**Kick-off: four-wheel Arduino robot car**

School suppliers are asking us for a four-wheel robot car with an Arduino-type controller, sold as a kit. Pupils from 12 build it and teach it to follow a line, avoid obstacles and obey a phone or an infrared handset. Then they strip it for the next class. We plan 30,000 kits a year. Factory cost, cells included, should stay under 28 dollars.

We mould small plastics and assemble circuit boards. Our presses take parts up to 120 mm long, and our board tester can feed a board from one supply only.

What the car must do:

- Turn round in a 300 mm maze lane.
- Store fully built in a tray of 300 x 200 x 150 mm, and weigh at most 0.9 kg.
- Drive at 0.4 m/s or more on a classroom floor, and cross a 5 mm mat edge.
- Find a wall 5 cm to 2 m away, anywhere in the half circle ahead.
- Follow 19 mm black tape on a white floor.
- Run for 90 minutes on a 7.4 V supply of 18650 cells, which schools stock: up to 18.5 mm across, 64.5 to 66 mm long, flat or button top. Recharge overnight from a 5 V phone charger.
- Keep the Uno R3 pattern, so that schools' own boards fit: 68.6 x 53.3 mm, header rows 48.26 mm apart.
- Go together with hand keys and screwdrivers, without glue or soldering. Every lead should plug in one way round only.
- Work indoors at 10 to 35 °C. Pupils will hold the wheels and put cells in backwards; neither may do lasting harm.

**Design reasoning**

## What the lane and the mat edge ask of a wheel

At the 0.9 kg limit a wheel carries 0.9 x 9.81 / 4 = 2.2 N. Two cases set the drive, and I size them on a 66 mm wheel.

- **Mat edge.** The edge meets the wheel √(33² - 28²) = 17.5 mm ahead of the axle, so lifting the wheel takes 2.2 x 17.5 = 39 N mm.
- **Turning on the spot.** The tyres scrape sideways. With the axles 82 mm apart, the track 128 mm and a friction of 0.8, each wheel needs 0.8 x 2.2 x 41/64 x 33 = 37 N mm.

The wheelbase is short on purpose: it leaves 16 mm between the tyres, and a longer one would scrape harder.

## Choices at the brief's limits

| Question | Option | Result |
|---|---|---|
| Turning | Steered front axle | Can't pivot in a 300 mm lane |
| | Two wheels driven, two idle | 74 N mm a driven wheel, or 2.2 N at the tyre; its grip gives 0.8 x 2.2 = 1.8 N |
| | **Four driven, sides run against each other** | 37 N mm a wheel |
| Layout | One deck with motors and boards on it | The controller fills the 54 mm between the gearboxes, so the battery box, 92 x 43 mm, goes behind the motors and ends 137 mm from the middle: its corners sweep 289 mm of the 300 mm lane |
| | **Two decks** | 233 mm long, sweeping 240 mm |
| Seeing | Fixed rangers with a 15 degree beam | Twelve for a half circle |
| | **One ranger on a servo** | One ranger, one 9 g servo |
| Decks | Moulded | 233 mm, and the presses stop at 120 |
| | **Cut from sheet** | No mould |

## Four bought motors on one bridge

The cost aim rules out a gearbox of our own. I take the common "TT" gear motor: 48 to 1, 200 rpm and 0.08 N m at 6 V, 1.1 A stalled. The two motors of a side run in parallel on one half of an L298N, so one chip drives the car. The chip drops about 1.4 V plus 1.15 V an ampere. A motor at rest has 6/1.1 = 5.5 ohms, so at 7.4 V it gets (7.4 - 1.4)/(5.5 + 2 x 1.15) = 0.77 A. That gives 0.08 x 0.77/1.1 = 0.056 N m, above the 39 N mm of the mat edge.

The output shaft runs straight in the gearbox case, which is enough for a few newtons. Each motor is bolted to an aluminium block, and two lugs on the block stand in slots of the deck. With 0.2 mm of play over 22 mm, toe stays within about half a degree.

While driving, at an estimated 0.4 A a side, the chip loses 2 x 0.4 x (1.4 + 0.46) = 1.5 W. Its finned sink has about 65 cm². At 10 W/m²K it runs 23 K above the room, or 58 °C in a 35 °C room. With the wheels held at 7.4 V, the loss is about 10 W. The board therefore limits each side to 2.2 A and stops both sides while the sink is over 72 °C. That burns fingers, so a slotted polycarbonate guard, held by two screws, covers the sink and the chip's metal tab, and the 58 °C needs a check with it on.

## Two storeys and a head

The lower deck carries the drives, the driver board and, under the nose, the line sensors. The upper deck carries the controller and its shield, the battery box and the head. The 40 mm between them comes from the sink's guard, whose top is 33.6 mm above the lower deck; the other 6.4 mm lets warm air out.

Three line sensors stand 12.5 mm apart. Tape 19 mm wide covers the middle one and ends 3 mm short of the centres of the outer two.

The head is a moulded holder on the servo's spline. It weighs about 16 g, so reaching 8 rad/s in 0.05 s takes 0.016 x 0.02² x 160 = 0.001 N m. The servo stalls at 0.13 N m.

## Cells that go in backwards

Two cells in series give 7.4 V. The pockets are 66.2 mm long between their shoulders, and a sprung leaf at each end takes up the difference in length. A pocket that accepts flat tops can't block a reversed cell. Raised signs on the floor show the way, but the protector can't guard the rest alone.

Protector and charger could share a board, but one works from the cells and the other from USB, and our tester feeds one supply. So they are two boards, joined by four solder pins.

The worst current is a full reversal: 2 x 2.2 A for the motors and about 0.7 A for the rest, 5.1 A for a moment. The supply has 0.75 mm² wire, 5 A plugs, a 5 A resettable fuse and a 6 A switch. The cells are rated 10 A.

## Pieces

| Piece | Material | Process | What it asks of the shape |
|---|---|---|---|
| Decks, servo plate | Polycarbonate, 4 and 3 mm | Milled | Flat, all features cut through, inner corners of 1 mm or more |
| Posts | Brass | Turned from hexagon bar | M3 thread in each end |
| Motor blocks | Aluminium 6061 | Sawn from flat bar, milled, tapped | Bar section is the block's section |
| Heat sink | Aluminium 6063 | Extruded, sawn, tapped | Fins along the draw |
| Sink guard | Polycarbonate | Moulded | Draft; a slide for the rear slots |
| Hubs, sensor holder, battery box, lid | ABS | Moulded | Draft; slides for rim, socket and windows |
| Tyres | TPE | Moulded | Soft enough to strip off the core and stretch on |
| Cell contacts, link | Phosphor bronze, 0.25 mm | Stamped, nickel-plated | Inner bends of 0.5 mm or more |
| Six boards | FR4 | Etched, placed, soldered | One test supply each |

Polycarbonate also insulates: the driver's solder pins end 1.6 mm above the deck.

## Leads

Supply, driver, line-sensor and servo leads arch over the shield. Those from below rise through a 19 mm opening behind the head. The largest plug, six ways, measures 17.3 x 5.7 mm, 18.2 mm over its corners, so it passes if it goes through first. The ranger's lead makes a loose loop for panning.

## Building and stripping

Boards and battery contacts leave the factory soldered, the driver board with its screws and sink guard on. Pupils bolt the motors to their blocks and fit them, the boards and the posts to the lower deck. They build up the upper deck, lead the cables through, join the decks, plug in, and push the wheels on last. One cap screw, M3 x 10, does 25 of the joints. Threaded nylon spacers hold the board screws captive. The cells come out from above after a screwdriver has released the lid's two latches.

## Check against the brief

| Target | Verdict |
|---|---|
| 300 mm lane | To be tested: turning about its middle, the car sweeps about 240 mm. The heavier rear pulls the pivot back, and past 30 mm the nose would touch |
| Tray | Met: 233 x 154 x about 125 mm; the ranger's lead is the highest point |
| 0.9 kg | Met by estimate, 0.8 kg; weigh the first car |
| 0.4 m/s | To be tested: 0.69 m/s free at 6 V, about 0.6 after the bridge's drop |
| 5 mm mat edge | Clearance met: the line sensors, 7.2 mm up, clear the edge by 2.2 mm, and the floor by 3.1 mm while the rear wheels stand on the edge. Torque to be tested on low cells, as the battery loads the rear wheels more |
| Wall, 5 cm to 2 m | To be tested; the ranger is rated 2 to 400 cm and pans 180 degrees |
| Tape, phone, handset | To be tested |
| 90 minutes | To be tested: 2 Ah at an estimated 1 A is 2 hours |
| Overnight charge | To be tested: 2 Ah at 0.5 A is 4 hours plus the tail |
| 18650 cells | Pockets met for 64.5 to 66 mm and, with beds 18.6 mm across, for 18.5 mm cells; longer cells with their own protector don't fit. The leaves are drawn just touching a 65 mm cell, so the free shape that still presses on 64.5 mm has to be worked out. Contacts to be tested with 66 mm cells, which press them near their elastic limit |
| Uno R3 pattern | Met for holes and headers. The shield clears the controller's USB socket by only 0.1 mm, so schools' own boards are to be tested |
| Hand tools, no glue or soldering | Met, with small spanners among the keys, for the nuts |
| Leads one way round | Met: the servo's usual three-pin plug has no key, and reversing it would swap signal and ground, so servo and shield have a keyed three-way pair, like the other leads |
| Held wheels | To be tested: a held motor takes 0.77² x 5.5 = 3.3 W, which would mean over 100 K on its 18 cm² can. The board therefore also senses each motor by itself, as a turn on the spot loads a side like one held motor, and rests the side for 30 s when one stays near stall for 3 s. One motor held alone on full cells takes about 1 A, or 5.5 W; that then averages 5.5 x 3/33 = 0.5 W, or 28 K at 10 W/m²K. The chip is to be tested too: 1.5 A a side at 7.4 V and up to 1.8 A on full cells, under its 2 A |
| 10 to 35 °C | To be tested: the sink is worked out at 58 °C in a 35 °C room, without its guard |
| Reversed cells | Not met: the protector works outside its rated supply there. It and the charger need a switch before them, in the plus line and in the tap between the cells, that closes only when both cells lie right. Its circuit and its room on the protection board have to be worked out, then tested on the first samples |
| 120 mm presses, one test supply | Met: the longest moulding is 92 mm |
| 28 dollars | Not costed. One bridge for four motors, one ranger and bought gear motors serve it. Milling 60,000 decks a year may not, so it has to be priced with the rest before release |

Acrylic is brittle, and a fall from a desk could crack a deck and leave edges that cut: decks and servo plate are therefore polycarbonate, milled, as it chars under a laser.

Two weak spots stay open. The wheel screws cut their own thread in the plastic shafts, which will wear if the wheels come off every year, as they do here: the hub must clamp the shaft with a screw and nut, whose room has to be worked out. A hard sideways fall can bend a cell contact for good, as a cell's button reaches 1.2 mm past the shoulders that stop its can: the leaf needs a shape that springs back from there.

The cells' switch, the clamped hub and that leaf aren't in the model yet, and release waits for all three.

design.py (build123d, millimetres) builds the pieces and their assembly, and ends with product, the parts list, where each made piece names the folder of its shop programs. Part 1 of 3:

FILE: design.py
"""Four-wheel skid-steer robot car with an Arduino-type controller and a panning ultrasonic head.
The nose points to -y, the car's left side is +x, and the origin lies on the floor under the middle posts."""
import math

from build123d import *

# ---------------------------------------------------------------- sizes
M3_CLEAR, M2_CLEAR = 3.4, 2.2
M3_PITCH, M3_CORE, M3_LEAD_IN, M3_CORE_EXTRA, M3_POINT = 0.5, 2.5, 3.4, 1.5, 0.75
DRAFT, INNER_FILLET = 1, 0.5
SLOPE = math.tan(math.radians(DRAFT))
SIDES = (1, -1)

# Wheels
WHEEL_R, WHEEL_W, WHEEL_IN, AXLE_Y = 33, 26, 51, 41
TYRE_WALL, TYRE_SHOULDER, TYRE_STRETCH = 2.6, 3, 0.55
TREAD_COUNT, GROOVE_W, GROOVE_DEPTH = 20, 0.9, 0.8
# One pitch of the maze tread on half the width, as (round the tyre, across it); the other half is the same, turned about.
TREAD = [
    [(-2.6, 14), (-2.6, 8.6), (-1.1, 7), (1.1, 7), (2.6, 8.6), (2.6, 14)],
    [(0, 9.6), (0, 14)],
    [(5.2, 14), (5.2, 7.6), (2.3, 4.5), (-2.3, 4.5), (-3.6, 5.9)],
    [(5.2, 4.2), (5.2, -0.6), (6.6, -2), (8, -2)],
]
TREAD_MIDDLE = [(2.6, -2.2), (2.6, 2.2)]
RIM_R, RIM_WALL, FLANGE_H, FLANGE_T = 25, 1.7, 1, 1.2
DISC_Z, DISC_T, DISC_HUB_R = 21, 2, 8
SPOKES, SPOKE_ROOT, SPOKE_TIP, SPOKE_RIB_T, SPOKE_RIB_H = 5, 12, 5.5, 1.1, 4
BOSS_D, BOSS_OUT, BOSS_CORE, BOSS_CROWN = 7.8, 4, 3.4, 1
HUB_PLAY, HUB_SCREW_HOLE, HUB_SCREW_SEAT = 0.1, 2.4, 4.8

# Gear motor, size "TT": x runs from the axle to the can, z along the axle and outward
MOTOR_X = 36.5  # the bolt heads clear the rim by 2
GEARBOX_H, GEARBOX_T, GEARBOX_WALL, GEARBOX_FRONT, SLEEVE_END = 22.4, 18.8, 1.2, 25.5, 37
BOLT_X, BOLT_PITCH = 20, 17.5
SHAFT_D, SHAFT_FLATS, SHAFT_OUT, SHAFT_CORE = 5.4, 3.7, 8.5, 3
SHAFT_END = GEARBOX_T / 2 + SHAFT_OUT
CAN_D, CAN_FLATS, CAN_L, CAP_L, MOTOR_TAG_Y = 20, 15, 20, 5, 5.3
MODULE, MOTOR_PINION, CROWN_TEETH, STAGE_TEETH, LAST_TEETH = 0.5, 8, 24, (15, 30), (9, 36)  # 3 x 2 x 2 x 4 = 48 to 1
GEAR_PIN_X = MODULE * sum(STAGE_TEETH) / 2
CASE_SCREW = (23, 5.6)
BLOCK_W, BLOCK_T, BLOCK_H, BLOCK_SCREWS, BLOCK_THREAD, BLOCK_HOLE, BLOCK_LEAD_IN = 25, 5, 24, 9, 7.5, 3.2, 3.8
LUG_W, LUG_H, LUG_LEAD_IN, LUG_SLOT = 3, 3, 0.5, (5.2, 5)  # two lugs stand in slots of the deck, clear of their milled corners, and hold the toe within 0.5 degrees
LUG_PITCH = BLOCK_W - LUG_W
BLOCK_X = MOTOR_X - GEARBOX_T / 2 - BLOCK_T / 2

# Decks and posts
DECK_T, DECK_GAP = 4, 40
NOSE, TAIL, EAR_X, WAIST_X, RECESS_Y, EAR_TIP, TAB_W = 119, 114, 66, 47.5, 77, 3.5, 8
POSTS = [(side * x, y) for x, y in ((53.5, -85), (57, 0), (56.5, 81)) for side in SIDES]
POST_AF, POST_LAND, POST_THREAD = 5, 4.8, 7.5
OPENING_D, OPENING_FRONT, OPENING_REAR = 19, -57, 54.5
LOWER_TOP = WHEEL_R - BLOCK_H / 2
LOWER_Z = LOWER_TOP - DECK_T
UPPER_Z = LOWER_TOP + DECK_GAP
UPPER_TOP = UPPER_Z + DECK_T
SPACER_AF, SPACER_H, LINE_SPACER_H = 5.5, 3, 1.8

# Servo, size SG90: x runs from the output to the far end, z = 0 under the ears
SERVO_Y, SERVO_L, SERVO_W, SERVO_EARS, SERVO_HOLES, EAR_T = -89.5, 22.6, 12, 32.5, 27.8, 2.5
SERVO_BELOW, SERVO_STEP, SERVO_CROWN, SERVO_WALL = 16, 6.7, 11, 0.7
SERVO_MIDDLE = (SERVO_L - SERVO_W) / 2
SPLINE_D, SPLINE_ROOT, SPLINE_TEETH, SPLINE_TOP = 4.9, 4.4, 20, 15
SERVO_STAGES = [(0.2, 9, 45), (0.25, 10, 38), (0.3, 8, 32), (0.4, 7, 23)]  # module, pinion, wheel: 250 to 1
SERVO_PIN_X, SERVO_MOTOR_X = 6, 11.4
PLATE_T, PLATE_L, PLATE_LEFT, PLATE_RIGHT, PLATE_CORNER = 3, 40, 10, -22.5, 2
PLATE_SCREWS = [(-18, k * 15) for k in (-1, 0, 1)]
SERVO_WINDOW, PLATE_WINDOW, PLATE_NOTCHES = (14, 34), (12.8, 23.6), (4.2, 25.6)
SERVO_Z = UPPER_TOP + PLATE_T
PAN_Y = SERVO_Y + SERVO_MIDDLE
PAN = 5

# Sensor holder and HC-SR04 ranger: the origin is the top of the spline
HOLDER_W, HOLDER_H, HOLDER_T, HOLDER_BACK, NECK_W, NECK_H, FOOT_BACK = 50, 34, 2, 5.5, 32, 10, 5
HOLDER_WINDOW, HOLDER_WINDOW_Z = (16, 10), 12
SOCKET_D, SOCKET_DEPTH, SPLINE_PLAY = 7.4, 3, 0.04
RANGER_SIZE, RANGER_Z, RANGER_HOLES, RANGER_HOLE_D = (45, 20.5), 22.5, (41, 17), 1.8
STANDOFF_D, STANDOFF_H = 4, 2.5
TRANSDUCER_D, TRANSDUCER_L, TRANSDUCER_PITCH, RANGER_SOCKET_DOWN = 16, 12, 26.6, 9

# Battery box for two 18650 cells: the origin is the middle of its underside
BOX_Y, BOX_L, BOX_W, BOX_H, LID_H, BOX_WALL, BOX_CORNER = 77, 92, 43, 16, 6.6, 1.5, 2
CELL_D, CELL_L, CELL_X, CELL_Y, CELL_BED, BUTTON_D, BUTTON_H = 18.4, 65, -9, 9.8, 2.3, 6.6, 1.2
CELL_Z = CELL_BED + CELL_D / 2
BOX_SCREWS = [(CELL_X + along, 0) for along in (-24, -8, 8, 24)]  # in the valley between the cells
PAD_D, SINK_D = 9, 6.8  # ISO 10642 M3 head
RIB_T, CRADLE_H, CRADLE_PITCH, CELL_PLAY = 1.2, 7, 32, 0.1
CELL_POCKET, SHOULDER_T, SHOULDER_GAP = 66.2, 1.4, 8.4  # for 18650 cells 64.5 to 66 long, flat or button top
SIGN_L, SIGN_H, SIGN_PITCH = 6, 0.5, 48
# The contacts lie on the end wall and on the partition; at the cells' height these faces stand so far from the cells' middle
BACK_X = BOX_L / 2 - BOX_WALL - SLOPE * (BOX_H - CELL_Z) + CELL_X
CONTACT_GAP = BACK_X - CELL_L / 2
CONTACT_T, CONTACT_W, CONTACT_R, CONTACT_TOP, FOLD_Z = 0.25, 8, 0.5, 13, 2.6
LEAF_TILT, LEAF_TIP, LEAF_LEAD_IN = 9, 2.6, 40
HOOP_R, TAIL_W, TAIL_PITCH = 1.5, 1, 5
LINK_BAR_TOP, LINK_BAR_W, LINK_EAR_W, LINK_FOOT_W, LINK_SCREW_X, LINK_BOSS_H = 7.2, 1.8, 2.2, 5, 3.6, 4
LINK_HOLE, LINK_PILOT = 1.8, 1.2  # for a 1.6 tapping screw, whose head stays 1.3 from the cells
LATCH_W, LATCH_ROOT, LATCH_TIP, LATCH_DROP, LATCH_NOTCH = 6, 1.25, 0.9, 8.5, 8.6
BARB_H, BARB_OUT, BARB_PLAY, LID_PLAY = 2.4, 0.85, 0.25, 0.15
LATCH_X = BOX_L / 2 - BOX_WALL - LID_PLAY - SLOPE * LATCH_DROP
GUIDE_X, GUIDE_W, GUIDE_T, GUIDE_DROP = 28, 5, 1, 1.5
END_GUIDE_Y, END_GUIDE_L, END_GUIDE_DROP = 18, 2, 2.4  # the fins end behind the shoulders of the cell pockets
PROTECTOR_X, PROTECTOR_Z, PROTECTOR_SIZE, PROTECTOR_SCREWS = 36, 5.5, (16, 39), [(4.5, 6.6), (-5, -16.4)]
PROTECTOR_BOSS_D, PILOT_D = 4.4, 1.6
# Protector and charger are a board each, one fed by the cells and one by USB, since a board is tested on one supply
CHARGER_SIZE, CHARGER_CENTRE = (10, 22), (3, -8)  # it lies flat under the protection board, parts downward
CHARGER_PINS = {"J5": (-3.5, -9.5), "J6": (3.5, -9.5), "J7": (-3.5, 9.5), "J8": (-3.5, 7)}  # 5 V, ground, plus, thermistor
USB_Y, USB_SIZE, USB_WINDOW = -10.2, (7.4, 5.2, 2.6), (11, 8.6)  # the window passes the grip of a micro USB plug, 10.6 x 8.5
LEAD_Y, LEAD_NOTCH, TIE_X = -14.4, (3.6, 1.9), 42.1
LEAD_PADS, LEAD_PAD_HOLE = [(-3.5, -12.2), (-3.5, -9)], 1.3  # plus and minus
SWITCH_X, SWITCH_SIZE, SWITCH_PITCH, SWITCH_LEGS, SWITCH_THROW, KNOB = 1.4, (12.7, 6.4, 6.6), 4.7, 2.3, 2.4, 3.8  # C&K 1101 type
KNOB_PLAY, TONGUE_PLAY, NOTCH_DRAFT = 0.3, 0.2, 4  # the mould's halves shut on each other beside the notches

# Circuit boards
BOARD_T, BOARD_HOLE, PITCH, XH_PITCH, PIN, PIN_HOLE = 1.6, 3.2, 2.54, 2.5, 0.64, 1
THIN_BOARD_T, PIN_L, THIN_PIN_L = 1, 3, 1.8  # pins end so far under a board's upper face
PROTECTOR_TOP = PROTECTOR_Z + THIN_BOARD_T
SWITCH_SILL, SWITCH_NOTCH = PROTECTOR_TOP + (SWITCH_SIZE[2] - KNOB) / 2 - KNOB_PLAY, KNOB + SWITCH_THROW + 2 * KNOB_PLAY
HEADER_H, SOCKET_STRIP_H = 2.5, 8.5
XH_H, XH_FLOOR, XH_FRONT, XH_REAR, XH_WALL, PLUG_TOP, TERMINAL_Z = 7, 2, 2.35, 3.4, 0.75, 9.8, 7.5  # JST XH
MKS_W, MKS_FRONT, MKS_REAR, MKS_RIB, MKS_PIN = 7.9, 3.75, 1.75, 2, 0.7  # Stocko MKS 1652: the pitch of an XH socket, but for 5 A
# Uno R3 outline and holes, from the corner at the power jack
UNO_CORNER, UNO_L, UNO_W, SHIELD_START = (28.3, 11.3), 68.6, 53.3, 4
UNO_END = [(66, 0), (66, 2.5), (UNO_L, 5.1), (UNO_L, 37.9), (66, 40.4), (66, 51.8), (64.5, UNO_W)]
UNO_SCREWS, UNO_SPARE_HOLE = [(13.97, 2.54), (66.04, 7.62), (66.04, 35.56)], (15.24, 50.8)
UNO_HEADERS = {"J1": (8, 36.83, 2.54), "J2": (6, 57.15, 2.54), "J3": (10, 30.23, 50.8), "J4": (8, 54.61, 50.8)}
DRIVER_SIZE, DRIVER_HOLES, BRIDGE_Y, BRIDGE_TAB, BRIDGE_HOLE_Z = 43, 37, 5, 9.6, 18.5
DRIVER_SCREWS = [(i * DRIVER_HOLES / 2, j * DRIVER_HOLES / 2) for i in SIDES for j in SIDES]
SINK_DEPTH, SINK_H, SINK_BASE, FINS, FIN_PITCH, FIN_ROOT, FIN_TIP = 22, 28, 5, 6, 5.6, 1.8, 1.2
SINK_Y, SINK_W = BRIDGE_Y + BRIDGE_TAB, (FINS - 1) * FIN_PITCH + FIN_ROOT
SINK_FEET, SINK_THREAD = [(side * 1.5 * FIN_PITCH, 2.75) for side in SIDES], 6
SINK_SCREWS = [(x, SINK_Y + y) for x, y in SINK_FEET]
GUARD_T, GUARD_PLAY, GUARD_FRONT, GUARD_SLOT = 1, 0.3, -4, 3.6  # its front clears the head of the chip's screw
LINE_Y, LINE_SCREW_X = -110, 20.5
LINE_W, LINE_FRONT, LINE_REAR, LINE_SENSOR_PITCH = 49, 4, 28, 12.5
RADIO_SIZE, RADIO_OVERHANG, RADIO_Z = (14.6, 38, 1.2), 5, 13

CONTROLLER_AT = Location((*UNO_CORNER, UPPER_TOP + SPACER_H), (0, 0, 180))
SHIELD_AT = CONTROLLER_AT * Pos(0, 0, BOARD_T + SOCKET_STRIP_H + HEADER_H)
DRIVER_AT = Pos(0, 0, LOWER_TOP + SPACER_H)
LINE_AT = Location((0, LINE_Y, LOWER_Z - LINE_SPACER_H), (0, 180, 0))
BOX_AT = Pos(0, BOX_Y, UPPER_TOP)
PROTECTOR_AT = BOX_AT * Pos(PROTECTOR_X, 0, PROTECTOR_Z)
CHARGER_AT = PROTECTOR_AT * Location((*CHARGER_CENTRE, 0), (0, 180, 0))

# Soldered parts that are pieces of their own: reference -> piece, x, y, turn
CONTROLLER_PARTS = {
    **{ref: (f"Socket strip {ways}", x, y, 0) for ref, (ways, x, y) in UNO_HEADERS.items()},
    "J5": ("USB socket", 8.5, 38.1, 180),
    "J6": ("Power jack", 10.9, 9.8, -90),
    "J7": ("Programming header", 63.6 + PITCH / 2, 27.9, 0),
    "U1": ("Processor", 45, 16.5, 180),
}
SHIELD_PARTS = {
    **{ref: (f"Stacking header {ways}", x, y, 0) for ref, (ways, x, y) in UNO_HEADERS.items()},
    "J5": ("Power socket", 9, 4, 0),  # battery; its pins pass beside the metal shell of the jack below
    "J6": ("Power socket", 35, 26.5, 0),  # power to the driver
    "J7": ("Socket 6", 50.5, 26.5, 0),  # driver inputs
    "J8": ("Socket 5", 38.5, 36.5, 180),  # line sensors
    "J9": ("Socket 4", 33.5, 14, 90),  # ranger
    "J10": ("Socket 4", 60.3, 15.8, 0),  # radio
    "J11": ("Socket 3", 58.3, 38, 0),  # servo
    "J12": ("Yellow header 15", 21.3, 29.5, 90),
    "J13": ("Black header 15", 21.3 - PITCH, 29.5, 90),
    "J14": ("Red header 15", 21.3 - 2 * PITCH, 29.5, 90),
    "J15": ("Blue header 4", 11.5, 22, 90),
    "J16": ("Black header 4", 11.5 - PITCH, 22, 90),
    "J17": ("Red header 4", 11.5 - 2 * PITCH, 22, 90),
    "J18": ("Red header 3", 11.5 - PITCH, 22 - 2.5 * PITCH, 0),
    "J19": ("Red header 3", 11.5 - PITCH, 29.5, 0),
    "U2": ("Infrared receiver", 49.5, 9.5, 180),
}
DRIVER_PARTS = {
    "J1": ("Power socket", 9.6, -16, 180),
    "J2": ("Socket 6", -4.5, -18.2, 180),  # inputs
    "J3": ("Socket 2", 18.3, -5, -90),  # the four motors
    "J4": ("Socket 2", -18.3, -5, 90),
    "J5": ("Socket 2", 18.3, 5, -90),
    "J6": ("Socket 2", -18.3, 5, 90),
    "U1": ("Bridge chip", 0, BRIDGE_Y, 0),
}
LINE_PARTS = {
    "J1": ("Side socket 5", 0, 18.8, 180),
    **{f"U{k + 2}": ("Reflex sensor", (k - 1) * LINE_SENSOR_PITCH, 2.5, 90) for k in range(3)},
}
TAIL_X = CELL_X + BACK_X + SLOPE * (CONTACT_TOP - CELL_Z) + 2 * HOOP_R + CONTACT_T / 2 - PROTECTOR_X
PROTECTOR_PARTS = {
    "J1": ("Cell contact", TAIL_X, CELL_Y, 90),  # plus
    "J2": ("Cell contact", TAIL_X, -CELL_Y, 90),  # minus
    "J3": ("Socket 2", -2.8, 5.4, 90),  # the tap between the cells
    "J4": ("Charging socket", PROTECTOR_SIZE[0] / 2 - 1.9, USB_Y, 90),
    "SW1": ("Switch body", SWITCH_X, PROTECTOR_SIZE[1] / 2 - SWITCH_SIZE[1] - SWITCH_LEGS, 0),
    **{ref: ("Solder pin", CHARGER_CENTRE[0] - x, CHARGER_CENTRE[1] + y, 0) for ref, (x, y) in CHARGER_PINS.items()},
}
BOARDS = {"Controller": (CONTROLLER_AT, CONTROLLER_PARTS), "Shield": (SHIELD_AT, SHIELD_PARTS), "Driver board": (DRIVER_AT, DRIVER_PARTS),
          "Line board": (LINE_AT, LINE_PARTS), "Protection board": (PROTECTOR_AT, PROTECTOR_PARTS)}
THIN_BOARDS = ("Line board", "Protection board")

# ---------------------------------------------------------------- small helpers
STANDING = (Align.CENTER, Align.CENTER, Align.MIN)


def row(count, pitch):
    return [(k - (count - 1) / 2) * pitch for k in range(count)]


def polar(radius, degrees):
    return radius * math.cos(math.radians(degrees)), radius * math.sin(math.radians(degrees))


def slab(x0, x1, y0, y1, z0, z1, mode=Mode.ADD):
    """A box between its faces, in the part that is being built."""
    with Locations(((x0 + x1) / 2, (y0 + y1) / 2, (z0 + z1) / 2)):
        Box(abs(x1 - x0), abs(y1 - y0), abs(z1 - z0), mode=mode)


def rod(d, z0, z1, at=(0, 0), mode=Mode.ADD):
    """An upright cylinder, in the part that is being built."""
    with Locations((*at, (z0 + z1) / 2)):
        Cylinder(d / 2, abs(z1 - z0), mode=mode)


def rod_x(d, x0, x1, mode=Mode.ADD):
    """A cylinder on the x axis, in the part that is being built."""
    with Locations(((x0 + x1) / 2, 0, 0)):
        Cylinder(d / 2, abs(x1 - x0), rotation=(0, 90, 0), mode=mode)


def flatted(d, across, plane):
    """A circle with two flats, `across` apart in the plane's y."""
    with BuildSketch(plane) as section:
        Circle(d / 2)
        Rectangle(d + 1, across, mode=Mode.INTERSECT)
    return section.sketch


def spline(play, plane, turn=0):
    """The 20-tooth spline of an SG90 servo."""
    with BuildSketch(plane) as section:
        step = 360 / SPLINE_TEETH
        tooth = ((SPLINE_ROOT, -0.38), (SPLINE_D, -0.12), (SPLINE_D, 0.12), (SPLINE_ROOT, 0.38))
        Polygon(*[polar((d + play) / 2, turn + (k + part) * step) for k in range(SPLINE_TEETH) for d, part in tooth], align=None)
    return section.sketch


def gear(module, teeth, shift, plane, gap_at_180=False):
    """A 20 degree involute outline with backlash; a tooth points to +x, or else a gap to -x."""
    pitch_r, pressure = module * teeth / 2, math.radians(20)
    base_r, tip_r, root_r = pitch_r * math.cos(pressure), pitch_r + module * (0.9 + shift), pitch_r - module * (1.25 - shift)

    def half(radius):
        angle = math.acos(min(base_r / radius, 1))
        at_pitch = (math.pi / 2 - 0.12 + 2 * shift * math.tan(pressure)) / teeth
        return math.degrees(at_pitch + math.tan(pressure) - pressure - math.tan(angle) + angle)

    flank = (root_r, (max(root_r, base_r) + tip_r) / 2, tip_r)
    first, step, edges = 180 + 180 / teeth if gap_at_180 else 0, 360 / teeth, []
    for k in range(teeth):
        rising = [polar(r, first + k * step - half(r)) for r in flank]
        falling = [polar(r, first + k * step + half(r)) for r in reversed(flank)]
        edges += [Edge.make_three_point_arc(*rising), Edge.make_line(rising[-1], falling[0]), Edge.make_three_point_arc(*falling),
                  Edge.make_line(falling[-1], polar(root_r, first + (k + 1) * step - half(root_r)))]
    return plane * Face(Wire(edges))


def level(z, x=0):
    return Plane((x, 0, z), x_dir=(1, 0, 0), z_dir=(0, 0, 1))


def pin_holes(piece):
    """The holes (x, y, diameter) that a soldered part needs, pin 1 first."""
    special = {
        "USB socket": [(0, 1.25, 0.92), (0, -1.25, 0.92), (2, -1.25, 0.92), (2, 1.25, 0.92), (4.71, 6.02, 2.33), (4.71, -6.02, 2.33)],
        "Power jack": [(0, 0, 3), (0, -6, 2.3), (-4.5, -7, 2.5), (4.5, -7, 2.5), (0, -9, 1.6)],
        "Processor": [(x, y, 0.8) for y in (-1.5 * PITCH, 1.5 * PITCH) for x in row(14, PITCH)],
        "Bridge chip": [(x, k % 2 * 2 * PITCH, PIN_HOLE) for k, x in enumerate(row(15, PITCH / 2))],
        "Reflex sensor": [(x, y, PIN_HOLE) for x in (-2.75, 2.75) for y in (PITCH / 2, -PITCH / 2)],
        "Infrared receiver": [(x, 0, PIN_HOLE) for x in row(3, PITCH)],
        "Programming header": [(x, -y, PIN_HOLE) for y in row(3, PITCH) for x in row(2, PITCH)],
        "Power socket": [(x, 0, PIN_HOLE) for x in row(2, XH_PITCH)],
        "Cell contact": [(x, 0, TAIL_W + 0.3) for x in row(2, TAIL_PITCH)],
        "Switch body": [(x, 0, 1.6) for x in row(3, SWITCH_PITCH)],
        "Charging socket": [(x, 0, 0.9) for x in row(2, 6.6)],
        "Solder pin": [(0, 0, PIN_HOLE)],
    }
    if piece in special:
        return special[piece]
    keyed = piece.startswith(("Socket", "Side socket")) and "strip" not in piece
    return [(x, 0, PIN_HOLE) for x in row(int(piece.split()[-1]), XH_PITCH if keyed else PITCH)]


def board_holes(parts):
    """The pin holes of all of a board's soldered parts, as a sketch."""
    with BuildSketch() as holes:
        for piece, x, y, turn in parts.values():
            with Locations(Location((x, y), turn)):
                for d in sorted({hole[2] for hole in pin_holes(piece)}):
                    with Locations(*[hole[:2] for hole in pin_holes(piece) if hole[2] == d]):
                        Circle(d / 2)
    return holes.sketch


def on_deck(board_at, holes):
    return [tuple((board_at * Pos(*hole)).position)[:2] for hole in holes]


BLOCK_PLACES = [(sx * BLOCK_X, sy * (AXLE_Y + BOLT_X)) for sy in (-1, 1) for sx in SIDES]
BLOCK_SCREW_PLACES = [(x, y + along) for x, y in BLOCK_PLACES for along in row(2, BLOCK_SCREWS)]
LINE_SCREWS = [(side * LINE_SCREW_X, 0) for side in SIDES]
PLATE_SCREW_PLACES = [(x, SERVO_Y + y) for x, y in PLATE_SCREWS]
BOX_SCREW_PLACES = [(x, BOX_Y + y) for x, y in BOX_SCREWS]
PROTECTOR_BOSSES = [(PROTECTOR_X + x, y) for x, y in PROTECTOR_SCREWS]
LINK_BOSS = (CELL_X - BACK_X + LINK_SCREW_X, 0)


# ---------------------------------------------------------------- chassis
def deck_outline():
    """The outline that both decks share, with the post holes and the two cable openings."""
    with BuildSketch() as outline:
        for way, reach in ((-1, NOSE), (1, TAIL)):
            edge, tip = way * RECESS_Y, way * (RECESS_Y + EAR_TIP)
            with BuildLine():
                Polyline((-EAR_X, tip), (-EAR_X, edge), (EAR_X, edge), (EAR_X, tip))
                ThreePointArc((EAR_X, tip), (0, way * reach), (-EAR_X, tip))
            make_face()
        Rectangle(2 * WAIST_X, 2 * RECESS_Y + 1)
        SlotOverall(2 * EAR_X, TAB_W)
        fillet([v for v in outline.vertices() if math.isclose(abs(v.X), WAIST_X) and abs(v.Y) < RECESS_Y + 0.1], 2)
        fillet([v for v in outline.vertices() if math.isclose(abs(v.X), EAR_X) and abs(v.Y) > TAB_W], 1)
        with Locations(*POSTS):
            Circle(M3_CLEAR / 2, mode=Mode.SUBTRACT)
        with Locations((0, OPENING_FRONT), (0, OPENING_REAR)):
            Circle(OPENING_D / 2, mode=Mode.SUBTRACT)
    return outline.sketch


def make_lower_deck():
    with BuildPart() as deck:
        extrude(deck_outline(), DECK_T, dir=(0, 0, 1))
        with Locations(*BLOCK_SCREW_PLACES, *DRIVER_SCREWS, *on_deck(LINE_AT, LINE_SCREWS)):
            Hole(M3_CLEAR / 2)
        with BuildSketch():
            with Locations(*BLOCK_PLACES), GridLocations(0, LUG_PITCH, 1, 2):
                RectangleRounded(*LUG_SLOT, 1)
        extrude(amount=DECK_T, mode=Mode.SUBTRACT)
    return deck.part


def make_upper_deck():
    with BuildPart() as deck:
        extrude(deck_outline(), DECK_T, dir=(0, 0, 1))
        with Locations(*PLATE_SCREW_PLACES, *BOX_SCREW_PLACES, *on_deck(CONTROLLER_AT, [*UNO_SCREWS, UNO_SPARE_HOLE])):
            Hole(M3_CLEAR / 2)
        with BuildSketch():
            with Locations((0, SERVO_Y)):
                RectangleRounded(*SERVO_WINDOW, 1)
        extrude(amount=DECK_T, mode=Mode.SUBTRACT)
    return deck.part


def make_servo_plate():
    with BuildPart() as plate:
        with BuildSketch():
            with Locations(((PLATE_LEFT + PLATE_RIGHT) / 2, 0)):
                RectangleRounded(PLATE_LEFT - PLATE_RIGHT, PLATE_L, PLATE_CORNER)
            RectangleRounded(*PLATE_WINDOW, 1, mode=Mode.SUBTRACT)  # takes the body of an SG90, up to 12.2 x 23
            RectangleRounded(*PLATE_NOTCHES, 1.2, mode=Mode.SUBTRACT)  # its lead passes beside the body, whichever face is up
            SlotCenterToCenter(SERVO_HOLES, M2_CLEAR, rotation=90, mode=Mode.SUBTRACT)  # the screw holes open into the notches
        extrude(amount=PLATE_T)
        with Locations(*PLATE_SCREWS):
            Hole(M3_CLEAR / 2)
    return plate.part


def make_post():
    """Hexagon brass post, tapped M3 at both ends."""
    with BuildPart() as post:
        with BuildSketch():
            RegularPolygon(POST_AF / 2, 6, major_radius=False)
        extrude(amount=DECK_GAP)
        with BuildSketch(Plane.XZ):
            land, rise = POST_LAND / 2, 1
            Polygon((0, 0), (land, 0), (land + rise, rise), (land + rise, DECK_GAP - rise), (land, DECK_GAP), (0, DECK_GAP), align=None)
        revolve(axis=Axis.Z, mode=Mode.INTERSECT)
        for end in (Location((0, 0, 0), (180, 0, 0)), Pos(0, 0, DECK_GAP)):
            with Locations(end):
                add(tapped_m3(POST_THREAD), mode=Mode.SUBTRACT)
    return post.part


def tapped_m3(depth):
    """The room of a blind M3 hole that goes down from z = 0: lead-in, thread, core hole and drill point."""
    with BuildPart() as hole:
        with BuildSketch(Plane.XZ):
            mouth, core, floor = M3_LEAD_IN / 2, M3_CORE / 2, -depth - M3_CORE_EXTRA
            Polygon((0, 0), (mouth, 0), (1.5, 1.5 - mouth), (1.5, -depth), (core, -depth), (core, floor), (0, floor - M3_POINT), align=None)
        revolve(axis=Axis.Z)
    return hole.part


def make_motor_block():
    """Two bolts across it carry the gear motor; its foot has two lugs that locate it and two tapped holes for the deck screws."""
    with BuildPart() as block:
        with BuildSketch():
            Rectangle(BLOCK_W, BLOCK_T)
        extrude(amount=BLOCK_H)
        with BuildSketch():
            with GridLocations(LUG_PITCH, 0, 2, 1):
                Rectangle(LUG_W, BLOCK_T)
        extrude(amount=-LUG_H)
        chamfer(block.edges().group_by(Axis.Z)[0], LUG_LEAD_IN)
        with Locations(*[Location((0, -BLOCK_T / 2, BLOCK_H / 2 + z), (90, 0, 0)) for z in row(2, BOLT_PITCH)]):
            CounterSinkHole(BLOCK_HOLE / 2, BLOCK_LEAD_IN / 2, counter_sink_angle=90)
        with Locations(*[Location((x, 0, 0), (180, 0, 0)) for x in row(2, BLOCK_SCREWS)]):
            add(tapped_m3(BLOCK_THREAD), mode=Mode.SUBTRACT)
    return block.part


# ---------------------------------------------------------------- wheels: z along the axle, 0 at the inner face
def make_wheel_hub():
    bore, flange, face = RIM_R - RIM_WALL, RIM_R + FLANGE_H, DISC_Z + DISC_T
    boss, boss_root = BOSS_D / 2, BOSS_D / 2 + 0.6 * SLOPE * (DISC_Z + BOSS_OUT)
    shaft_end = MOTOR_X + SHAFT_END - WHEEL_IN
    with BuildPart() as hub:
        # Rim with a flange for each bead, recessed disc and long boss
        with BuildSketch(Plane.XZ) as section:
            Polygon((0, -BOSS_OUT), (boss, -BOSS_OUT), (boss_root, DISC_Z), (bore, DISC_Z), (bore + SLOPE * DISC_Z, 0),
                    (flange, 0), (flange, FLANGE_T), (RIM_R, FLANGE_T), (RIM_R, WHEEL_W - FLANGE_T), (flange, WHEEL_W - FLANGE_T),
                    (flange, WHEEL_W), (bore + 0.5, WHEEL_W), (bore, face), (boss + 1, face), (boss + 0.4, face + BOSS_CROWN),
                    (0, face + BOSS_CROWN), align=None)
            fillet([v for v in section.vertices() if DISC_Z - 0.1 < v.Y < face + 0.1], INNER_FILLET)
        revolve(axis=Axis.Z)
        # Five windows leave five tapered spokes
        with BuildSketch(level(DISC_Z)) as windows:
            Circle(bore - 0.8)
            Circle(DISC_HUB_R, mode=Mode.SUBTRACT)
            with PolarLocations(0, SPOKES):
                Polygon((0, -SPOKE_ROOT / 2), (bore, -SPOKE_TIP / 2), (bore, SPOKE_TIP / 2), (0, SPOKE_ROOT / 2), align=None, mode=Mode.SUBTRACT)
            fillet(windows.vertices(), 1.2)
        extrude(amount=DISC_T, mode=Mode.SUBTRACT)
        # A rib behind each spoke
        with BuildSketch(level(DISC_Z)):
            with PolarLocations((boss + bore) / 2, SPOKES):
                Rectangle(bore - boss + 1.2, SPOKE_RIB_T)
        extrude(amount=-SPOKE_RIB_H, taper=0.6 * DRAFT)
        # Socket for the TT motor's shaft, 5.4 with flats of 3.7, and its lead-in
        mouth = HUB_PLAY + 1.1 * SLOPE * (shaft_end + BOSS_OUT)
        for (wide, z0), (narrow, z1) in (((0.9, -BOSS_OUT), (mouth, 0.4 - BOSS_OUT)), ((mouth, 0.4 - BOSS_OUT), (HUB_PLAY, shaft_end))):
            loft([flatted(SHAFT_D + wide, SHAFT_FLATS + wide, level(z0)), flatted(SHAFT_D + narrow, SHAFT_FLATS + narrow, level(z1))], ruled=True, mode=Mode.SUBTRACT)
        # Cored passage and seat for the long screw
        with BuildSketch(Plane.XZ):
            seat, top = HUB_SCREW_SEAT / 2, face + BOSS_CROWN
            Polygon((0, shaft_end), (BOSS_CORE / 2, shaft_end), (BOSS_CORE / 2 - 0.2, DISC_Z - 0.5), (HUB_SCREW_HOLE / 2, DISC_Z - 0.5),
                    (HUB_SCREW_HOLE / 2, face - 1), (seat, face - 1), (seat + 0.2, top), (0, top), align=None)
        revolve(axis=Axis.Z, mode=Mode.SUBTRACT)
    return hub.part


def tread_pitch():
    """The grooves of one pitch of the tread."""
    turned = [[(2 * TREAD_MIDDLE[0][0] - u, -v) for u, v in groove] for groove in TREAD]
    with BuildPart() as grooves:
        for groove in (*TREAD, *turned, TREAD_MIDDLE):
            middle = (min(u for u, _ in groove) + max(u for u, _ in groove)) / 2
            out = Vector(*polar(1, math.degrees(middle / WHEEL_R)))
            with BuildSketch(Plane(out * (WHEEL_R + 1) + (0, 0, WHEEL_W / 2), x_dir=(-out.Y, out.X, 0), z_dir=out)):
                with BuildLine():
                    Polyline(*[(u - middle, v) for u, v in groove])
                    offset(amount=GROOVE_W / 2, kind=Kind.INTERSECTION)
                make_face()
            extrude(amount=-TYRE_SHOULDER - 2, dir=out)
        with BuildSketch(Plane.XZ) as floor:  # the groove floors follow the crown and run out over the shoulders
            with Locations((0, WHEEL_W / 2)):
                Rectangle(WHEEL_R - GROOVE_DEPTH, WHEEL_W + 3, align=(Align.MIN, Align.CENTER))
            fillet(floor.vertices().group_by(Axis.X)[-1], TYRE_SHOULDER + 2.5)
        revolve(axis=Axis.Z, mode=Mode.SUBTRACT)
    return grooves.part


def tyre_room():
    """Half section of all that lies inside the tyre: the bead bore and the air space."""
    bead, inner, side = RIM_R - TYRE_STRETCH, WHEEL_R - TYRE_WALL, TYRE_WALL
    with BuildSketch(Plane.XZ) as room:
        Polygon((0, FLANGE_T), (bead, FLANGE_T), (bead, FLANGE_T + 2), (inner - 3, side), (inner, side), (inner, WHEEL_W - side),
                (inner - 3, WHEEL_W - side), (bead, WHEEL_W - FLANGE_T - 2), (bead, WHEEL_W - FLANGE_T), (0, WHEEL_W - FLANGE_T), align=None)
        fillet(room.vertices().group_by(Axis.X)[-1], 1.5)
    return room.sketch


def make_tyre():
    """A soft shell whose beads are stretched on to the rim between its flanges."""
    step = RIM_R + FLANGE_H + 0.1
    grooves = tread_pitch()
    with BuildPart() as tyre:
        with BuildSketch(Plane.XZ) as section:
            Polygon((0, FLANGE_T), (step, FLANGE_T), (step + 0.5, 0), (WHEEL_R, 0), (WHEEL_R, WHEEL_W), (step + 0.5, WHEEL_W),
                    (step, WHEEL_W - FLANGE_T), (0, WHEEL_W - FLANGE_T), align=None)
            fillet(section.vertices().group_by(Axis.X)[-1], TYRE_SHOULDER)
        revolve(axis=Axis.Z)
        revolve(tyre_room(), Axis.Z, mode=Mode.SUBTRACT)
        with PolarLocations(0, TREAD_COUNT):
            add(grooves, mode=Mode.SUBTRACT)
    return tyre.part


# ---------------------------------------------------------------- head: it faces -y
def make_sensor_holder():
    front = HOLDER_BACK + HOLDER_T
    face = Plane.XZ.offset(HOLDER_BACK)
    with BuildPart() as holder:
        # Upright plate on a narrower neck, with the window for the ranger's socket
        with BuildSketch(face) as plate:
            Rectangle(NECK_W, HOLDER_H, align=(Align.CENTER, Align.MIN))
            with Locations((0, NECK_H)):
                Rectangle(HOLDER_W, HOLDER_H - NECK_H, align=(Align.CENTER, Align.MIN))
            fillet([v for v in plate.vertices() if math.isclose(v.Y, NECK_H) and abs(v.X) < NECK_W / 2 + 1], 1.5)
            with Locations((0, HOLDER_WINDOW_Z)):
                RectangleRounded(*HOLDER_WINDOW, 1.5, mode=Mode.SUBTRACT)
        extrude(amount=HOLDER_T)
        # Foot, drafted toward the rear
        with BuildSketch() as foot:
            narrow = NECK_W / 2 - SLOPE * (HOLDER_BACK + FOOT_BACK)
            Polygon((-NECK_W / 2, -HOLDER_BACK), (NECK_W / 2, -HOLDER_BACK), (narrow, FOOT_BACK), (-narrow, FOOT_BACK), align=None)
            fillet(foot.vertices().group_by(Axis.Y)[-1], 2)
        extrude(amount=HOLDER_T + 1)
        with BuildSketch(Plane.YZ) as top:
            fall = 0.7 * SLOPE
            Polygon((-HOLDER_BACK, HOLDER_T + fall * HOLDER_BACK), (FOOT_BACK, HOLDER_T - fall * FOOT_BACK),
                    (FOOT_BACK, NECK_H), (-HOLDER_BACK, NECK_H), align=None)
            fillet(top.vertices().group_by(Axis.X)[0].sort_by(Axis.Y)[0], 0.8)
        extrude(amount=NECK_W / 2, both=True, mode=Mode.SUBTRACT)
        fillet(holder.edges().filter_by(Axis.X).group_by(Axis.Z)[0].sort_by(Axis.Y)[0], 1.5)
        # Four standoffs, on the hole pattern of an HC-SR04
        with BuildSketch(Plane.XZ.offset(front)):
            with Locations((0, RANGER_Z)), GridLocations(*RANGER_HOLES, 2, 2):
                Circle(STANDOFF_D / 2 + 0.1)
        extrude(amount=STANDOFF_H, taper=2 * DRAFT)
        with BuildSketch(face):
            with Locations((0, RANGER_Z)), GridLocations(*RANGER_HOLES, 2, 2):
                Circle(RANGER_HOLE_D / 2)
        extrude(amount=HOLDER_T + STANDOFF_H, mode=Mode.SUBTRACT)
        # Socket for the SG90 spline, its lead-in and the screw hole
        with BuildSketch():
            Circle(SOCKET_D / 2)
        extrude(amount=-SOCKET_DEPTH, taper=DRAFT)
        extrude(spline(SPLINE_PLAY, level(-SOCKET_DEPTH)), SOCKET_DEPTH, mode=Mode.SUBTRACT)
        with Locations((0, 0, -SOCKET_DEPTH)):
            Cone(SPLINE_D / 2 + 0.2, SPLINE_ROOT / 2 - 0.1, 0.55, align=STANDING, mode=Mode.SUBTRACT)
        rod(M2_CLEAR, 0, HOLDER_T + 1, mode=Mode.SUBTRACT)
    return holder.part


def make_ranger_board():
    """HC-SR04 board with its three chips behind; z = 0 is its back, and z points ahead."""
    with BuildPart() as board:
        with BuildSketch():
            Rectangle(*RANGER_SIZE)
            with GridLocations(*RANGER_HOLES, 2, 2):
                Circle(RANGER_HOLE_D / 2, mode=Mode.SUBTRACT)
            with Locations((0, -RANGER_SOCKET_DOWN)), GridLocations(XH_PITCH, 0, 4, 1):
                Circle(PIN_HOLE / 2, mode=Mode.SUBTRACT)
        extrude(amount=BOARD_T)
        for x in row(3, 13):
            slab(x - 2, x + 2, -2, 7, -1.5, 0)
        with Locations((0, -RANGER_SOCKET_DOWN, BOARD_T)), GridLocations(XH_PITCH, 0, 4, 1):  # solder round the socket's pins
            Cone(1, PIN_HOLE / 2 + 0.1, 1, align=STANDING)
            Cylinder(PIN_HOLE / 2, 1, align=STANDING, mode=Mode.SUBTRACT)
    return board.part


def make_transducer():
    with BuildPart() as can:
        rod(TRANSDUCER_D, 0, TRANSDUCER_L)
        fillet(can.edges().sort_by(Axis.Z)[-1], 0.6)
        rod(TRANSDUCER_D + 0.4, 0, 1.5)  # the band where the can is closed round its base
        rod(TRANSDUCER_D - 3, TRANSDUCER_L - 3, TRANSDUCER_L, mode=Mode.SUBTRACT)
    return can.part


def make_transducer_mesh():
    with BuildPart() as mesh:
        rod(TRANSDUCER_D - 3, TRANSDUCER_L - 3, TRANSDUCER_L - 0.5)
        with BuildSketch(level(TRANSDUCER_L - 0.5)):
            with Locations(*[(x, y) for x in row(8, 1.4) for y in row(8, 1.4) if math.hypot(x, y) < 5.5]):
                Rectangle(1, 1)
        extrude(amount=-1, mode=Mode.SUBTRACT)
    return mesh.part


def make_ranger_crystal():
    with BuildPart() as crystal:
        with BuildSketch():
            SlotOverall(10.3, 3.8)
        extrude(amount=3.5)
        fillet(crystal.edges().group_by(Axis.Z)[-1], 0.5)
        with BuildSketch():
            SlotOverall(11.1, 4.6)
        extrude(amount=0.6)
    return crystal.part


# ---------------------------------------------------------------- battery box, inside
def box_room():
    """The drafted space inside the box."""
    with BuildPart() as room:
        with BuildSketch(level(BOX_H)):
            RectangleRounded(BOX_L - 2 * BOX_WALL, BOX_W - 2 * BOX_WALL, BOX_CORNER - 1)
        extrude(amount=BOX_WALL - BOX_H, taper=DRAFT)
    return room.part


def box_hollow():
    """The room less partition, shoulders and cradles; every corner with the floor is rounded."""
    room, inside, floor = box_room(), BOX_W - 1.5 * BOX_WALL, level(BOX_WALL, CELL_X)
    with BuildPart() as hollow:
        add(room)
        # Partition between the cells and the boards
        with BuildSketch(floor):
            with Locations((BACK_X + RIB_T / 2, 0)):
                Rectangle(RIB_T + 2 * SLOPE * (CELL_Z - BOX_WALL), inside)
        extrude(amount=CONTACT_TOP - BOX_WALL, taper=DRAFT, mode=Mode.SUBTRACT)
        # Shoulders beside the leaves end the pockets, and take the can's weight in a hard knock.
        # At the link they stand on the outer sides only, since its crossbar runs between the leaves.
        beside = (SHOULDER_GAP + SHOULDER_T) / 2
        face, back = CELL_POCKET / 2, BACK_X + 0.8
        with BuildSketch(floor):
            for end, y in ((1, CELL_Y + beside), (1, CELL_Y - beside), (-1, CELL_Y + beside)):
                with Locations((end * (face + back) / 2, 0)), GridLocations(0, 2 * y, 1, 2):
                    Rectangle(back - face, SHOULDER_T)
        extrude(amount=BOX_H - BOX_WALL, taper=0.6 * DRAFT, mode=Mode.SUBTRACT)
        # Ribs that cradle the cells
        with BuildSketch(floor):
            with GridLocations(CRADLE_PITCH, 0, 2, 1):
                Rectangle(RIB_T, inside)
        extrude(amount=CRADLE_H - BOX_WALL, taper=DRAFT, mode=Mode.SUBTRACT)
        fillet(hollow.edges().group_by(Axis.Z)[0], INNER_FILLET)
    return hollow.part


def box_windows():
    """Prisms through the end walls, by the way they face: latch windows and USB window."""
    inner = BOX_L / 2 - BOX_WALL - 0.6
    latch_z, latch_window = BOX_H - LATCH_DROP + BARB_H / 2, (LATCH_W + 0.6, BARB_H + 2 * BARB_PLAY)
    with BuildPart() as left:
        with BuildSketch(Plane.YZ.offset(inner)):
            with Locations((0, latch_z)):
                Rectangle(*latch_window)
            with Locations((USB_Y, PROTECTOR_TOP + USB_SIZE[2] / 2)):
                RectangleRounded(*USB_WINDOW, 1)
        extrude(amount=5)
    with BuildPart() as right:
        with BuildSketch(Plane.YZ.offset(-inner)):
            with Locations((0, latch_z)):
                Rectangle(*latch_window)
        extrude(amount=-5)
    return {"+X": left.part, "-X": right.part}


def box_notches():
    """Notches in the rim for the lead and the switch's lever, so that the finished board drops in from above; the lid shuts both."""
    with BuildPart() as notches:
        with BuildSketch(level(BOX_H - LEAD_NOTCH[1])):
            with Locations(((BOX_L - BOX_WALL) / 2, LEAD_Y)):
                Rectangle(BOX_WALL + 2, LEAD_NOTCH[0])
        extrude(amount=LEAD_NOTCH[1], taper=-NOTCH_DRAFT)
        with BuildSketch(level(SWITCH_SILL)):
            with Locations((PROTECTOR_X + SWITCH_X, (BOX_W - BOX_WALL) / 2)):
                Rectangle(SWITCH_NOTCH, BOX_WALL + 2)
        extrude(amount=BOX_H - SWITCH_SILL, taper=-NOTCH_DRAFT)
    return notches.part


def make_battery_box():
    hollow, windows, notches = box_hollow(), box_windows(), box_notches()
    with BuildPart() as box:
        with BuildSketch(level(BOX_H)):
            RectangleRounded(BOX_L, BOX_W, BOX_CORNER)
        extrude(amount=-BOX_H, taper=DRAFT)
        add(hollow, mode=Mode.SUBTRACT)
        # Raised signs on the floor show which way each cell lies
        with BuildSketch(level(BOX_WALL, CELL_X)):
            with GridLocations(SIGN_PITCH, 2 * CELL_Y, 2, 2):
                Rectangle(SIGN_L, RIB_T)
            with Locations(*[(way * SIGN_PITCH / 2, way * CELL_Y) for way in SIDES]):
                Rectangle(RIB_T, SIGN_L)
        extrude(amount=SIGN_H)
        # Beds for 18650 cells in the cradles, and the pads that take the screw heads between them
        with BuildSketch(Plane.YZ.offset(CELL_X)):
            with Locations((0, CELL_Z + CELL_PLAY)), GridLocations(2 * CELL_Y, 0, 2, 1):
                Circle(CELL_D / 2 + CELL_PLAY)
        extrude(amount=CRADLE_PITCH / 2 + RIB_T, both=True, mode=Mode.SUBTRACT)
        with BuildSketch(level(BOX_WALL)):
            with Locations(*BOX_SCREWS):
                Circle(PAD_D / 2)
        extrude(amount=CELL_BED - BOX_WALL, taper=20)
        with Locations(*[(x, y, CELL_BED) for x, y in BOX_SCREWS]):
            CounterSinkHole(M3_CLEAR / 2, SINK_D / 2, counter_sink_angle=90)
        # Bosses for the protection board and the link contact
        for places, top, pilot, depth in ((PROTECTOR_BOSSES, PROTECTOR_Z, PILOT_D, PROTECTOR_Z - 1), ([LINK_BOSS], LINK_BOSS_H, LINK_PILOT, None)):
            with BuildSketch(level(BOX_WALL)):
                with Locations(*places):
                    Circle(PROTECTOR_BOSS_D / 2)
            extrude(amount=top - BOX_WALL, taper=DRAFT)
            with Locations(*[(x, y, top) for x, y in places]):
                CounterSinkHole(pilot / 2, pilot / 2 + 0.3, depth, counter_sink_angle=90)
        add([*windows.values(), notches], mode=Mode.SUBTRACT)
    return box.part

def make_battery_lid():
    """z = 0 is its rim. Two latch arms hang from the ceiling and click into the box's end walls; eight guides take every push along or across it.
    A screwdriver pushes the barbs back through their windows."""
    inner_x, inner_y, ceiling = BOX_L / 2 - BOX_WALL, BOX_W / 2 - BOX_WALL, LID_H - BOX_WALL
    with BuildPart() as lid:
        with BuildSketch():
            RectangleRounded(BOX_L, BOX_W, BOX_CORNER)
        extrude(amount=LID_H, taper=DRAFT)
        fillet(lid.edges().group_by(Axis.Z)[-1], 0.6)
        with BuildSketch():
            RectangleRounded(2 * inner_x, 2 * inner_y, BOX_CORNER - 1)
        extrude(amount=ceiling, taper=DRAFT, mode=Mode.SUBTRACT)
        fillet([e for e in lid.edges() if math.isclose(e.center().Z, ceiling, abs_tol=0.01)], INNER_FILLET)
        for end in SIDES:
            slab(end * (inner_x - 1), end * BOX_L, -LATCH_NOTCH / 2, LATCH_NOTCH / 2, 0, ceiling, Mode.SUBTRACT)  # frees the arm from the wall
            with BuildSketch(Plane.XZ):
                back, catch = LATCH_X - LATCH_ROOT, BARB_H - LATCH_DROP
                arm = [(back - INNER_FILLET, ceiling), (back, ceiling - INNER_FILLET), (LATCH_X - LATCH_TIP, -LATCH_DROP), (LATCH_X - 0.3, -LATCH_DROP),
                       (LATCH_X + BARB_OUT, catch - 0.5), (LATCH_X + BARB_OUT, catch), (LATCH_X, catch), (LATCH_X, ceiling - INNER_FILLET), (LATCH_X + INNER_FILLET, ceiling)]
                Polygon(*[(end * x, z) for x, z in arm[::end]], align=None)
            latch = extrude(amount=LATCH_W, both=True, mode=Mode.PRIVATE)
            with BuildSketch(Plane.YZ):
                root = LATCH_W / 2 + SLOPE * (ceiling + LATCH_DROP)
                Polygon((-LATCH_W / 2 + 0.1, -LATCH_DROP), (LATCH_W / 2 - 0.1, -LATCH_DROP), (root - 0.1, ceiling), (0.1 - root, ceiling), align=None)
            add(latch & extrude(amount=BOX_L, both=True, mode=Mode.PRIVATE))
        # Guides: pads on the long walls, fins on the end walls; each has a land that follows the box's wall, and a lead-in below it
        for section, across, inner, reach, drop, width, places in (
                (Plane.YZ, Plane.XZ, inner_y, GUIDE_T, GUIDE_DROP, GUIDE_W, [CELL_X + x for x in row(2, 2 * GUIDE_X)]),
                (Plane.XZ, Plane.YZ, inner_x, END_GUIDE_L, END_GUIDE_DROP, RIB_T, row(2, 2 * END_GUIDE_Y))):
            face, land = inner - LID_PLAY, drop - 0.8
            guide = [(face - reach - SLOPE * (ceiling + drop), ceiling), (face - reach, -drop), (face - 0.4, -drop), (face - SLOPE * land, -land), (face, 0),
                     (inner + 0.5, 0), (inner + 0.5, ceiling)]
            with BuildSketch(section):
                for side in SIDES:
                    Polygon(*[(side * u, z) for u, z in guide[::side]], align=None)
            strips = extrude(amount=BOX_L, both=True, mode=Mode.PRIVATE)
            with BuildSketch(across):
                with Locations(*[(u, ceiling) for u in places]):
                    Trapezoid(width, ceiling + drop, 90 - 0.6 * DRAFT, rotation=180, align=(Align.CENTER, Align.MIN))
            add(Compound(strips.solids()) & Compound(extrude(amount=BOX_L, both=True, mode=Mode.PRIVATE).solids()))
        # A tongue shuts the notch above the switch's lever
        for z in (BOX_H, SWITCH_SILL + KNOB + 2 * KNOB_PLAY):
            with BuildSketch(level(z - BOX_H)):
                with Locations((PROTECTOR_X + SWITCH_X, (BOX_W - BOX_WALL) / 2)):
                    Rectangle(SWITCH_NOTCH + 2 * (math.tan(math.radians(NOTCH_DRAFT)) * (z - SWITCH_SILL) - TONGUE_PLAY), BOX_WALL - 2 * SLOPE * (BOX_H - z))
        loft(ruled=True)
    return lid.part


def strip_section(plane, start, heading, run):
    """The edge of a bent contact strip. Each leg of the run is a straight length, then the angle and inner radius of the next bend."""
    with BuildSketch(plane) as section:
        here = Vector(start)
        for length, turn, radius in run:
            way = Vector(polar(1, heading))
            with Locations(Location(here + way * length / 2, (0, 0, heading))):
                Rectangle(length, CONTACT_T)
            here += way * length
            if turn:
                square, middle = math.copysign(90, turn), radius + CONTACT_T / 2
                centre = here + Vector(polar(middle, heading + square))
                with BuildLine():
                    inner = CenterArc(centre, radius, heading - square, turn)
                    outer = CenterArc(centre, radius + CONTACT_T, heading - square, turn)
                    Line(inner @ 0, outer @ 0)
                    Line(inner @ 1, outer @ 1)
                make_face()
                heading += turn
                here = centre + Vector(polar(middle, heading - square))
    return section.sketch


def leaf_run():
    """A plate that lies on a drafted face of the box, folded up into a leaf whose crest presses on the cell's button or flat cap.
    The tip leads the cell in, and ends the leaf's travel."""
    fold = SLOPE * (CELL_Z - FOLD_Z) + 2 * (CONTACT_R + CONTACT_T)
    leaf = (CONTACT_GAP - fold) / math.sin(math.radians(LEAF_TILT - DRAFT))
    return [(CONTACT_TOP - FOLD_Z, 180 - LEAF_TILT, CONTACT_R), (leaf, LEAF_TILT + LEAF_LEAD_IN, CONTACT_R), (LEAF_TIP, 0, 0)]


def contact_run():
    """From the protection board up, over the partition, and on as a leaf."""
    return [(CONTACT_TOP - PROTECTOR_TOP, DRAFT - 180, HOOP_R), *leaf_run()]


def foot_run():
    """From the top of the link's crossbar down, and round into the foot."""
    bend = CONTACT_R + CONTACT_T
    return [(LINK_BAR_TOP - LINK_BOSS_H - bend, 90 - DRAFT, CONTACT_R), (LINK_SCREW_X + LINK_FOOT_W / 2 - bend - SLOPE * (CELL_Z - LINK_BOSS_H - bend), 0, 0)]


def make_cell_contact():
    """It stands on the protection board, in which its two tails are soldered; the cell lies toward +y."""
    with BuildPart() as contact:
        extrude(strip_section(Plane.YZ, (0, 0), 90, contact_run()), CONTACT_W / 2, both=True)
        with BuildSketch():
            with GridLocations(TAIL_PITCH, 0, 2, 1):
                Rectangle(TAIL_W, CONTACT_T)
        extrude(amount=-THIN_PIN_L)
    return contact.part


def make_link_contact():
    """Joins the cells in series: two leaves on a crossbar, a foot for its screw, and an ear for the tap's wire.
    The origin lies on the box's end wall at the cells' height, and the cells lie toward +x."""
    def strip(y, width, top, run):
        start = (CONTACT_T / 2 - SLOPE * (top - CELL_Z), top - CELL_Z)
        extrude(strip_section(Plane.XZ.offset(-y), start, DRAFT - 90, run), width / 2, both=True)

    between = CELL_Y - CONTACT_W / 2
    with BuildPart() as link:
        strip(0, 2 * between, LINK_BAR_TOP, [(LINK_BAR_W, 0, 0)])
        for side in SIDES:
            strip(side * CELL_Y, CONTACT_W, CONTACT_TOP, leaf_run())
        strip(between - LINK_EAR_W / 2, LINK_EAR_W, CONTACT_TOP, [(CONTACT_TOP - LINK_BAR_TOP + LINK_BAR_W, 0, 0)])
        strip(0, LINK_FOOT_W, LINK_BAR_TOP, foot_run())
        with Locations((LINK_SCREW_X, 0)):
            Hole(LINK_HOLE / 2)
    return link.part


def make_cell():
    with BuildPart() as cell:
        rod(CELL_D, 0, CELL_L - BUTTON_H)
        chamfer(cell.edges().filter_by(GeomType.CIRCLE), 0.4)
        rod(BUTTON_D, CELL_L - BUTTON_H, CELL_L)
    return cell.part


def make_lead_tie():
    """Cable tie round the battery lead: it bears on the box's wall and takes a pull off the solder joints."""
    with BuildPart() as tie:
        with BuildSketch(Plane.YZ):
            SlotOverall(2 * POWER_WIRE_D + 2.1, POWER_WIRE_D + 2)
            SlotOverall(2 * POWER_WIRE_D + 0.1, POWER_WIRE_D, mode=Mode.SUBTRACT)
        extrude(amount=1.25, both=True)
        slab(-2.25, 2.25, -2.25, 2.25, POWER_WIRE_D / 2 + 0.5, POWER_WIRE_D / 2 + 3.8)
    return tie.part


def make_switch_body():
    """Right-angle slide switch; the origin is its middle leg on the board's face, and the lever looks to +y."""
    length, depth, height = SWITCH_SIZE
    front, slot = SWITCH_LEGS + depth, (KNOB + SWITCH_THROW) / 2 + 0.2
    with BuildPart() as body:
        slab(-length / 2, length / 2, SWITCH_LEGS, front, 0, height)
        slab(-4 - SWITCH_THROW / 2, 4 + SWITCH_THROW / 2, front - 3.6, front - 0.5, 0.7, height - 0.7, Mode.SUBTRACT)
        slab(-slot, slot, front - 0.5, front, (height - KNOB) / 2 - 0.1, (height + KNOB) / 2 + 0.1, Mode.SUBTRACT)
        pins("Switch body", height / 2 + 0.5, 1, THIN_PIN_L)
        for x in row(3, SWITCH_PITCH):
            slab(x - 0.5, x + 0.5, 0, SWITCH_LEGS, height / 2 - 0.5, height / 2 + 0.5)
    return body.part


def make_switch_lever():
    front, height = SWITCH_LEGS + SWITCH_SIZE[1], SWITCH_SIZE[2]
    with BuildPart() as lever:
        slab(-4, 4, front - 3.55, front - 0.55, 0.75, height - 0.75)
        slab(-KNOB / 2, KNOB / 2, front - 0.55, front + 4, (height - KNOB) / 2, (height + KNOB) / 2)
    return lever.part


def make_charging_socket():
    """Micro USB type B with two legs through the board; the mouth looks to -y."""
    width, length, height = USB_SIZE
    mouth = -2.1
    with BuildPart() as socket:
        slab(-width / 2, width / 2, mouth, mouth + length, 0, height)
        with BuildSketch(Plane.XZ.offset(-mouth)):
            Polygon((-2.7, 0.35), (2.7, 0.35), (3.45, 1.1), (3.45, 2.25), (-3.45, 2.25), (-3.45, 1.1), align=None)
            with Locations((0, 1.6)):
                Rectangle(5, 0.6, mode=Mode.SUBTRACT)
        extrude(amount=-3.6, mode=Mode.SUBTRACT)
        pins("Charging socket", 0.3, 0.5, THIN_BOARD_T)
    return socket.part


# ---------------------------------------------------------------- circuit boards, drawn bare, and the heat sink
def make_controller():
    holes = board_holes(CONTROLLER_PARTS)
    with BuildPart() as board:
        with BuildSketch():
            Polygon((0, 0), *UNO_END, (0, UNO_W), align=None)
            with Locations(*UNO_SCREWS, UNO_SPARE_HOLE):
                Circle(BOARD_HOLE / 2, mode=Mode.SUBTRACT)
            add(holes, mode=Mode.SUBTRACT)
        extrude(amount=BOARD_T)
    return board.part


def make_shield():
    holes = board_holes(SHIELD_PARTS)
    with BuildPart() as board:
        with BuildSketch():
            Polygon((SHIELD_START, 0), *UNO_END, (SHIELD_START, UNO_W), align=None)
            with Locations(*UNO_SCREWS[1:]):  # a key passes here to the controller's screws
                Circle(BOARD_HOLE / 2, mode=Mode.SUBTRACT)
            add(holes, mode=Mode.SUBTRACT)
        extrude(amount=BOARD_T)
    return board.part


def make_driver_board():
    holes = board_holes(DRIVER_PARTS)
    with BuildPart() as board:
        with BuildSketch():
            RectangleRounded(DRIVER_SIZE, DRIVER_SIZE, 2)
            with Locations(*DRIVER_SCREWS, *SINK_SCREWS):
                Circle(BOARD_HOLE / 2, mode=Mode.SUBTRACT)
            add(holes, mode=Mode.SUBTRACT)
        extrude(amount=BOARD_T)
    return board.part


def make_line_board():
    holes = board_holes(LINE_PARTS)
    with BuildPart() as board:
        with BuildSketch():
            with Locations((0, (LINE_REAR - LINE_FRONT) / 2)):
                RectangleRounded(LINE_W, LINE_FRONT + LINE_REAR, 2)
            with Locations(*LINE_SCREWS):
                Circle(BOARD_HOLE / 2, mode=Mode.SUBTRACT)
            add(holes, mode=Mode.SUBTRACT)
        extrude(amount=THIN_BOARD_T)
    return board.part


def make_protection_board():
    holes = board_holes(PROTECTOR_PARTS)
    with BuildPart() as board:
        with BuildSketch():
            RectangleRounded(*PROTECTOR_SIZE, 1)
            with Locations(*PROTECTOR_SCREWS):
                Circle(M2_CLEAR / 2, mode=Mode.SUBTRACT)
            with Locations(*LEAD_PADS):
                Circle(LEAD_PAD_HOLE / 2, mode=Mode.SUBTRACT)
            add(holes, mode=Mode.SUBTRACT)
        extrude(amount=THIN_BOARD_T)
    return board.part


def make_charging_board():
    """Four pins hold it under the protection board; they stand unevenly, so it goes on one way only."""
    with BuildPart() as board:
        with BuildSketch():
            RectangleRounded(*CHARGER_SIZE, 1)
            with Locations(*CHARGER_PINS.values()):
                Circle(PIN_HOLE / 2, mode=Mode.SUBTRACT)
        extrude(amount=THIN_BOARD_T)
    return board.part


def sink_section():
    """The heat sink's comb: the chip lies on y = 0."""
    points = [(-SINK_W / 2, 0), (SINK_W / 2, 0)]
    for x in reversed(row(FINS, FIN_PITCH)):
        points += [(x + FIN_ROOT / 2, SINK_BASE), (x + FIN_TIP / 2, SINK_DEPTH), (x - FIN_TIP / 2, SINK_DEPTH), (x - FIN_ROOT / 2, SINK_BASE)]
    return points
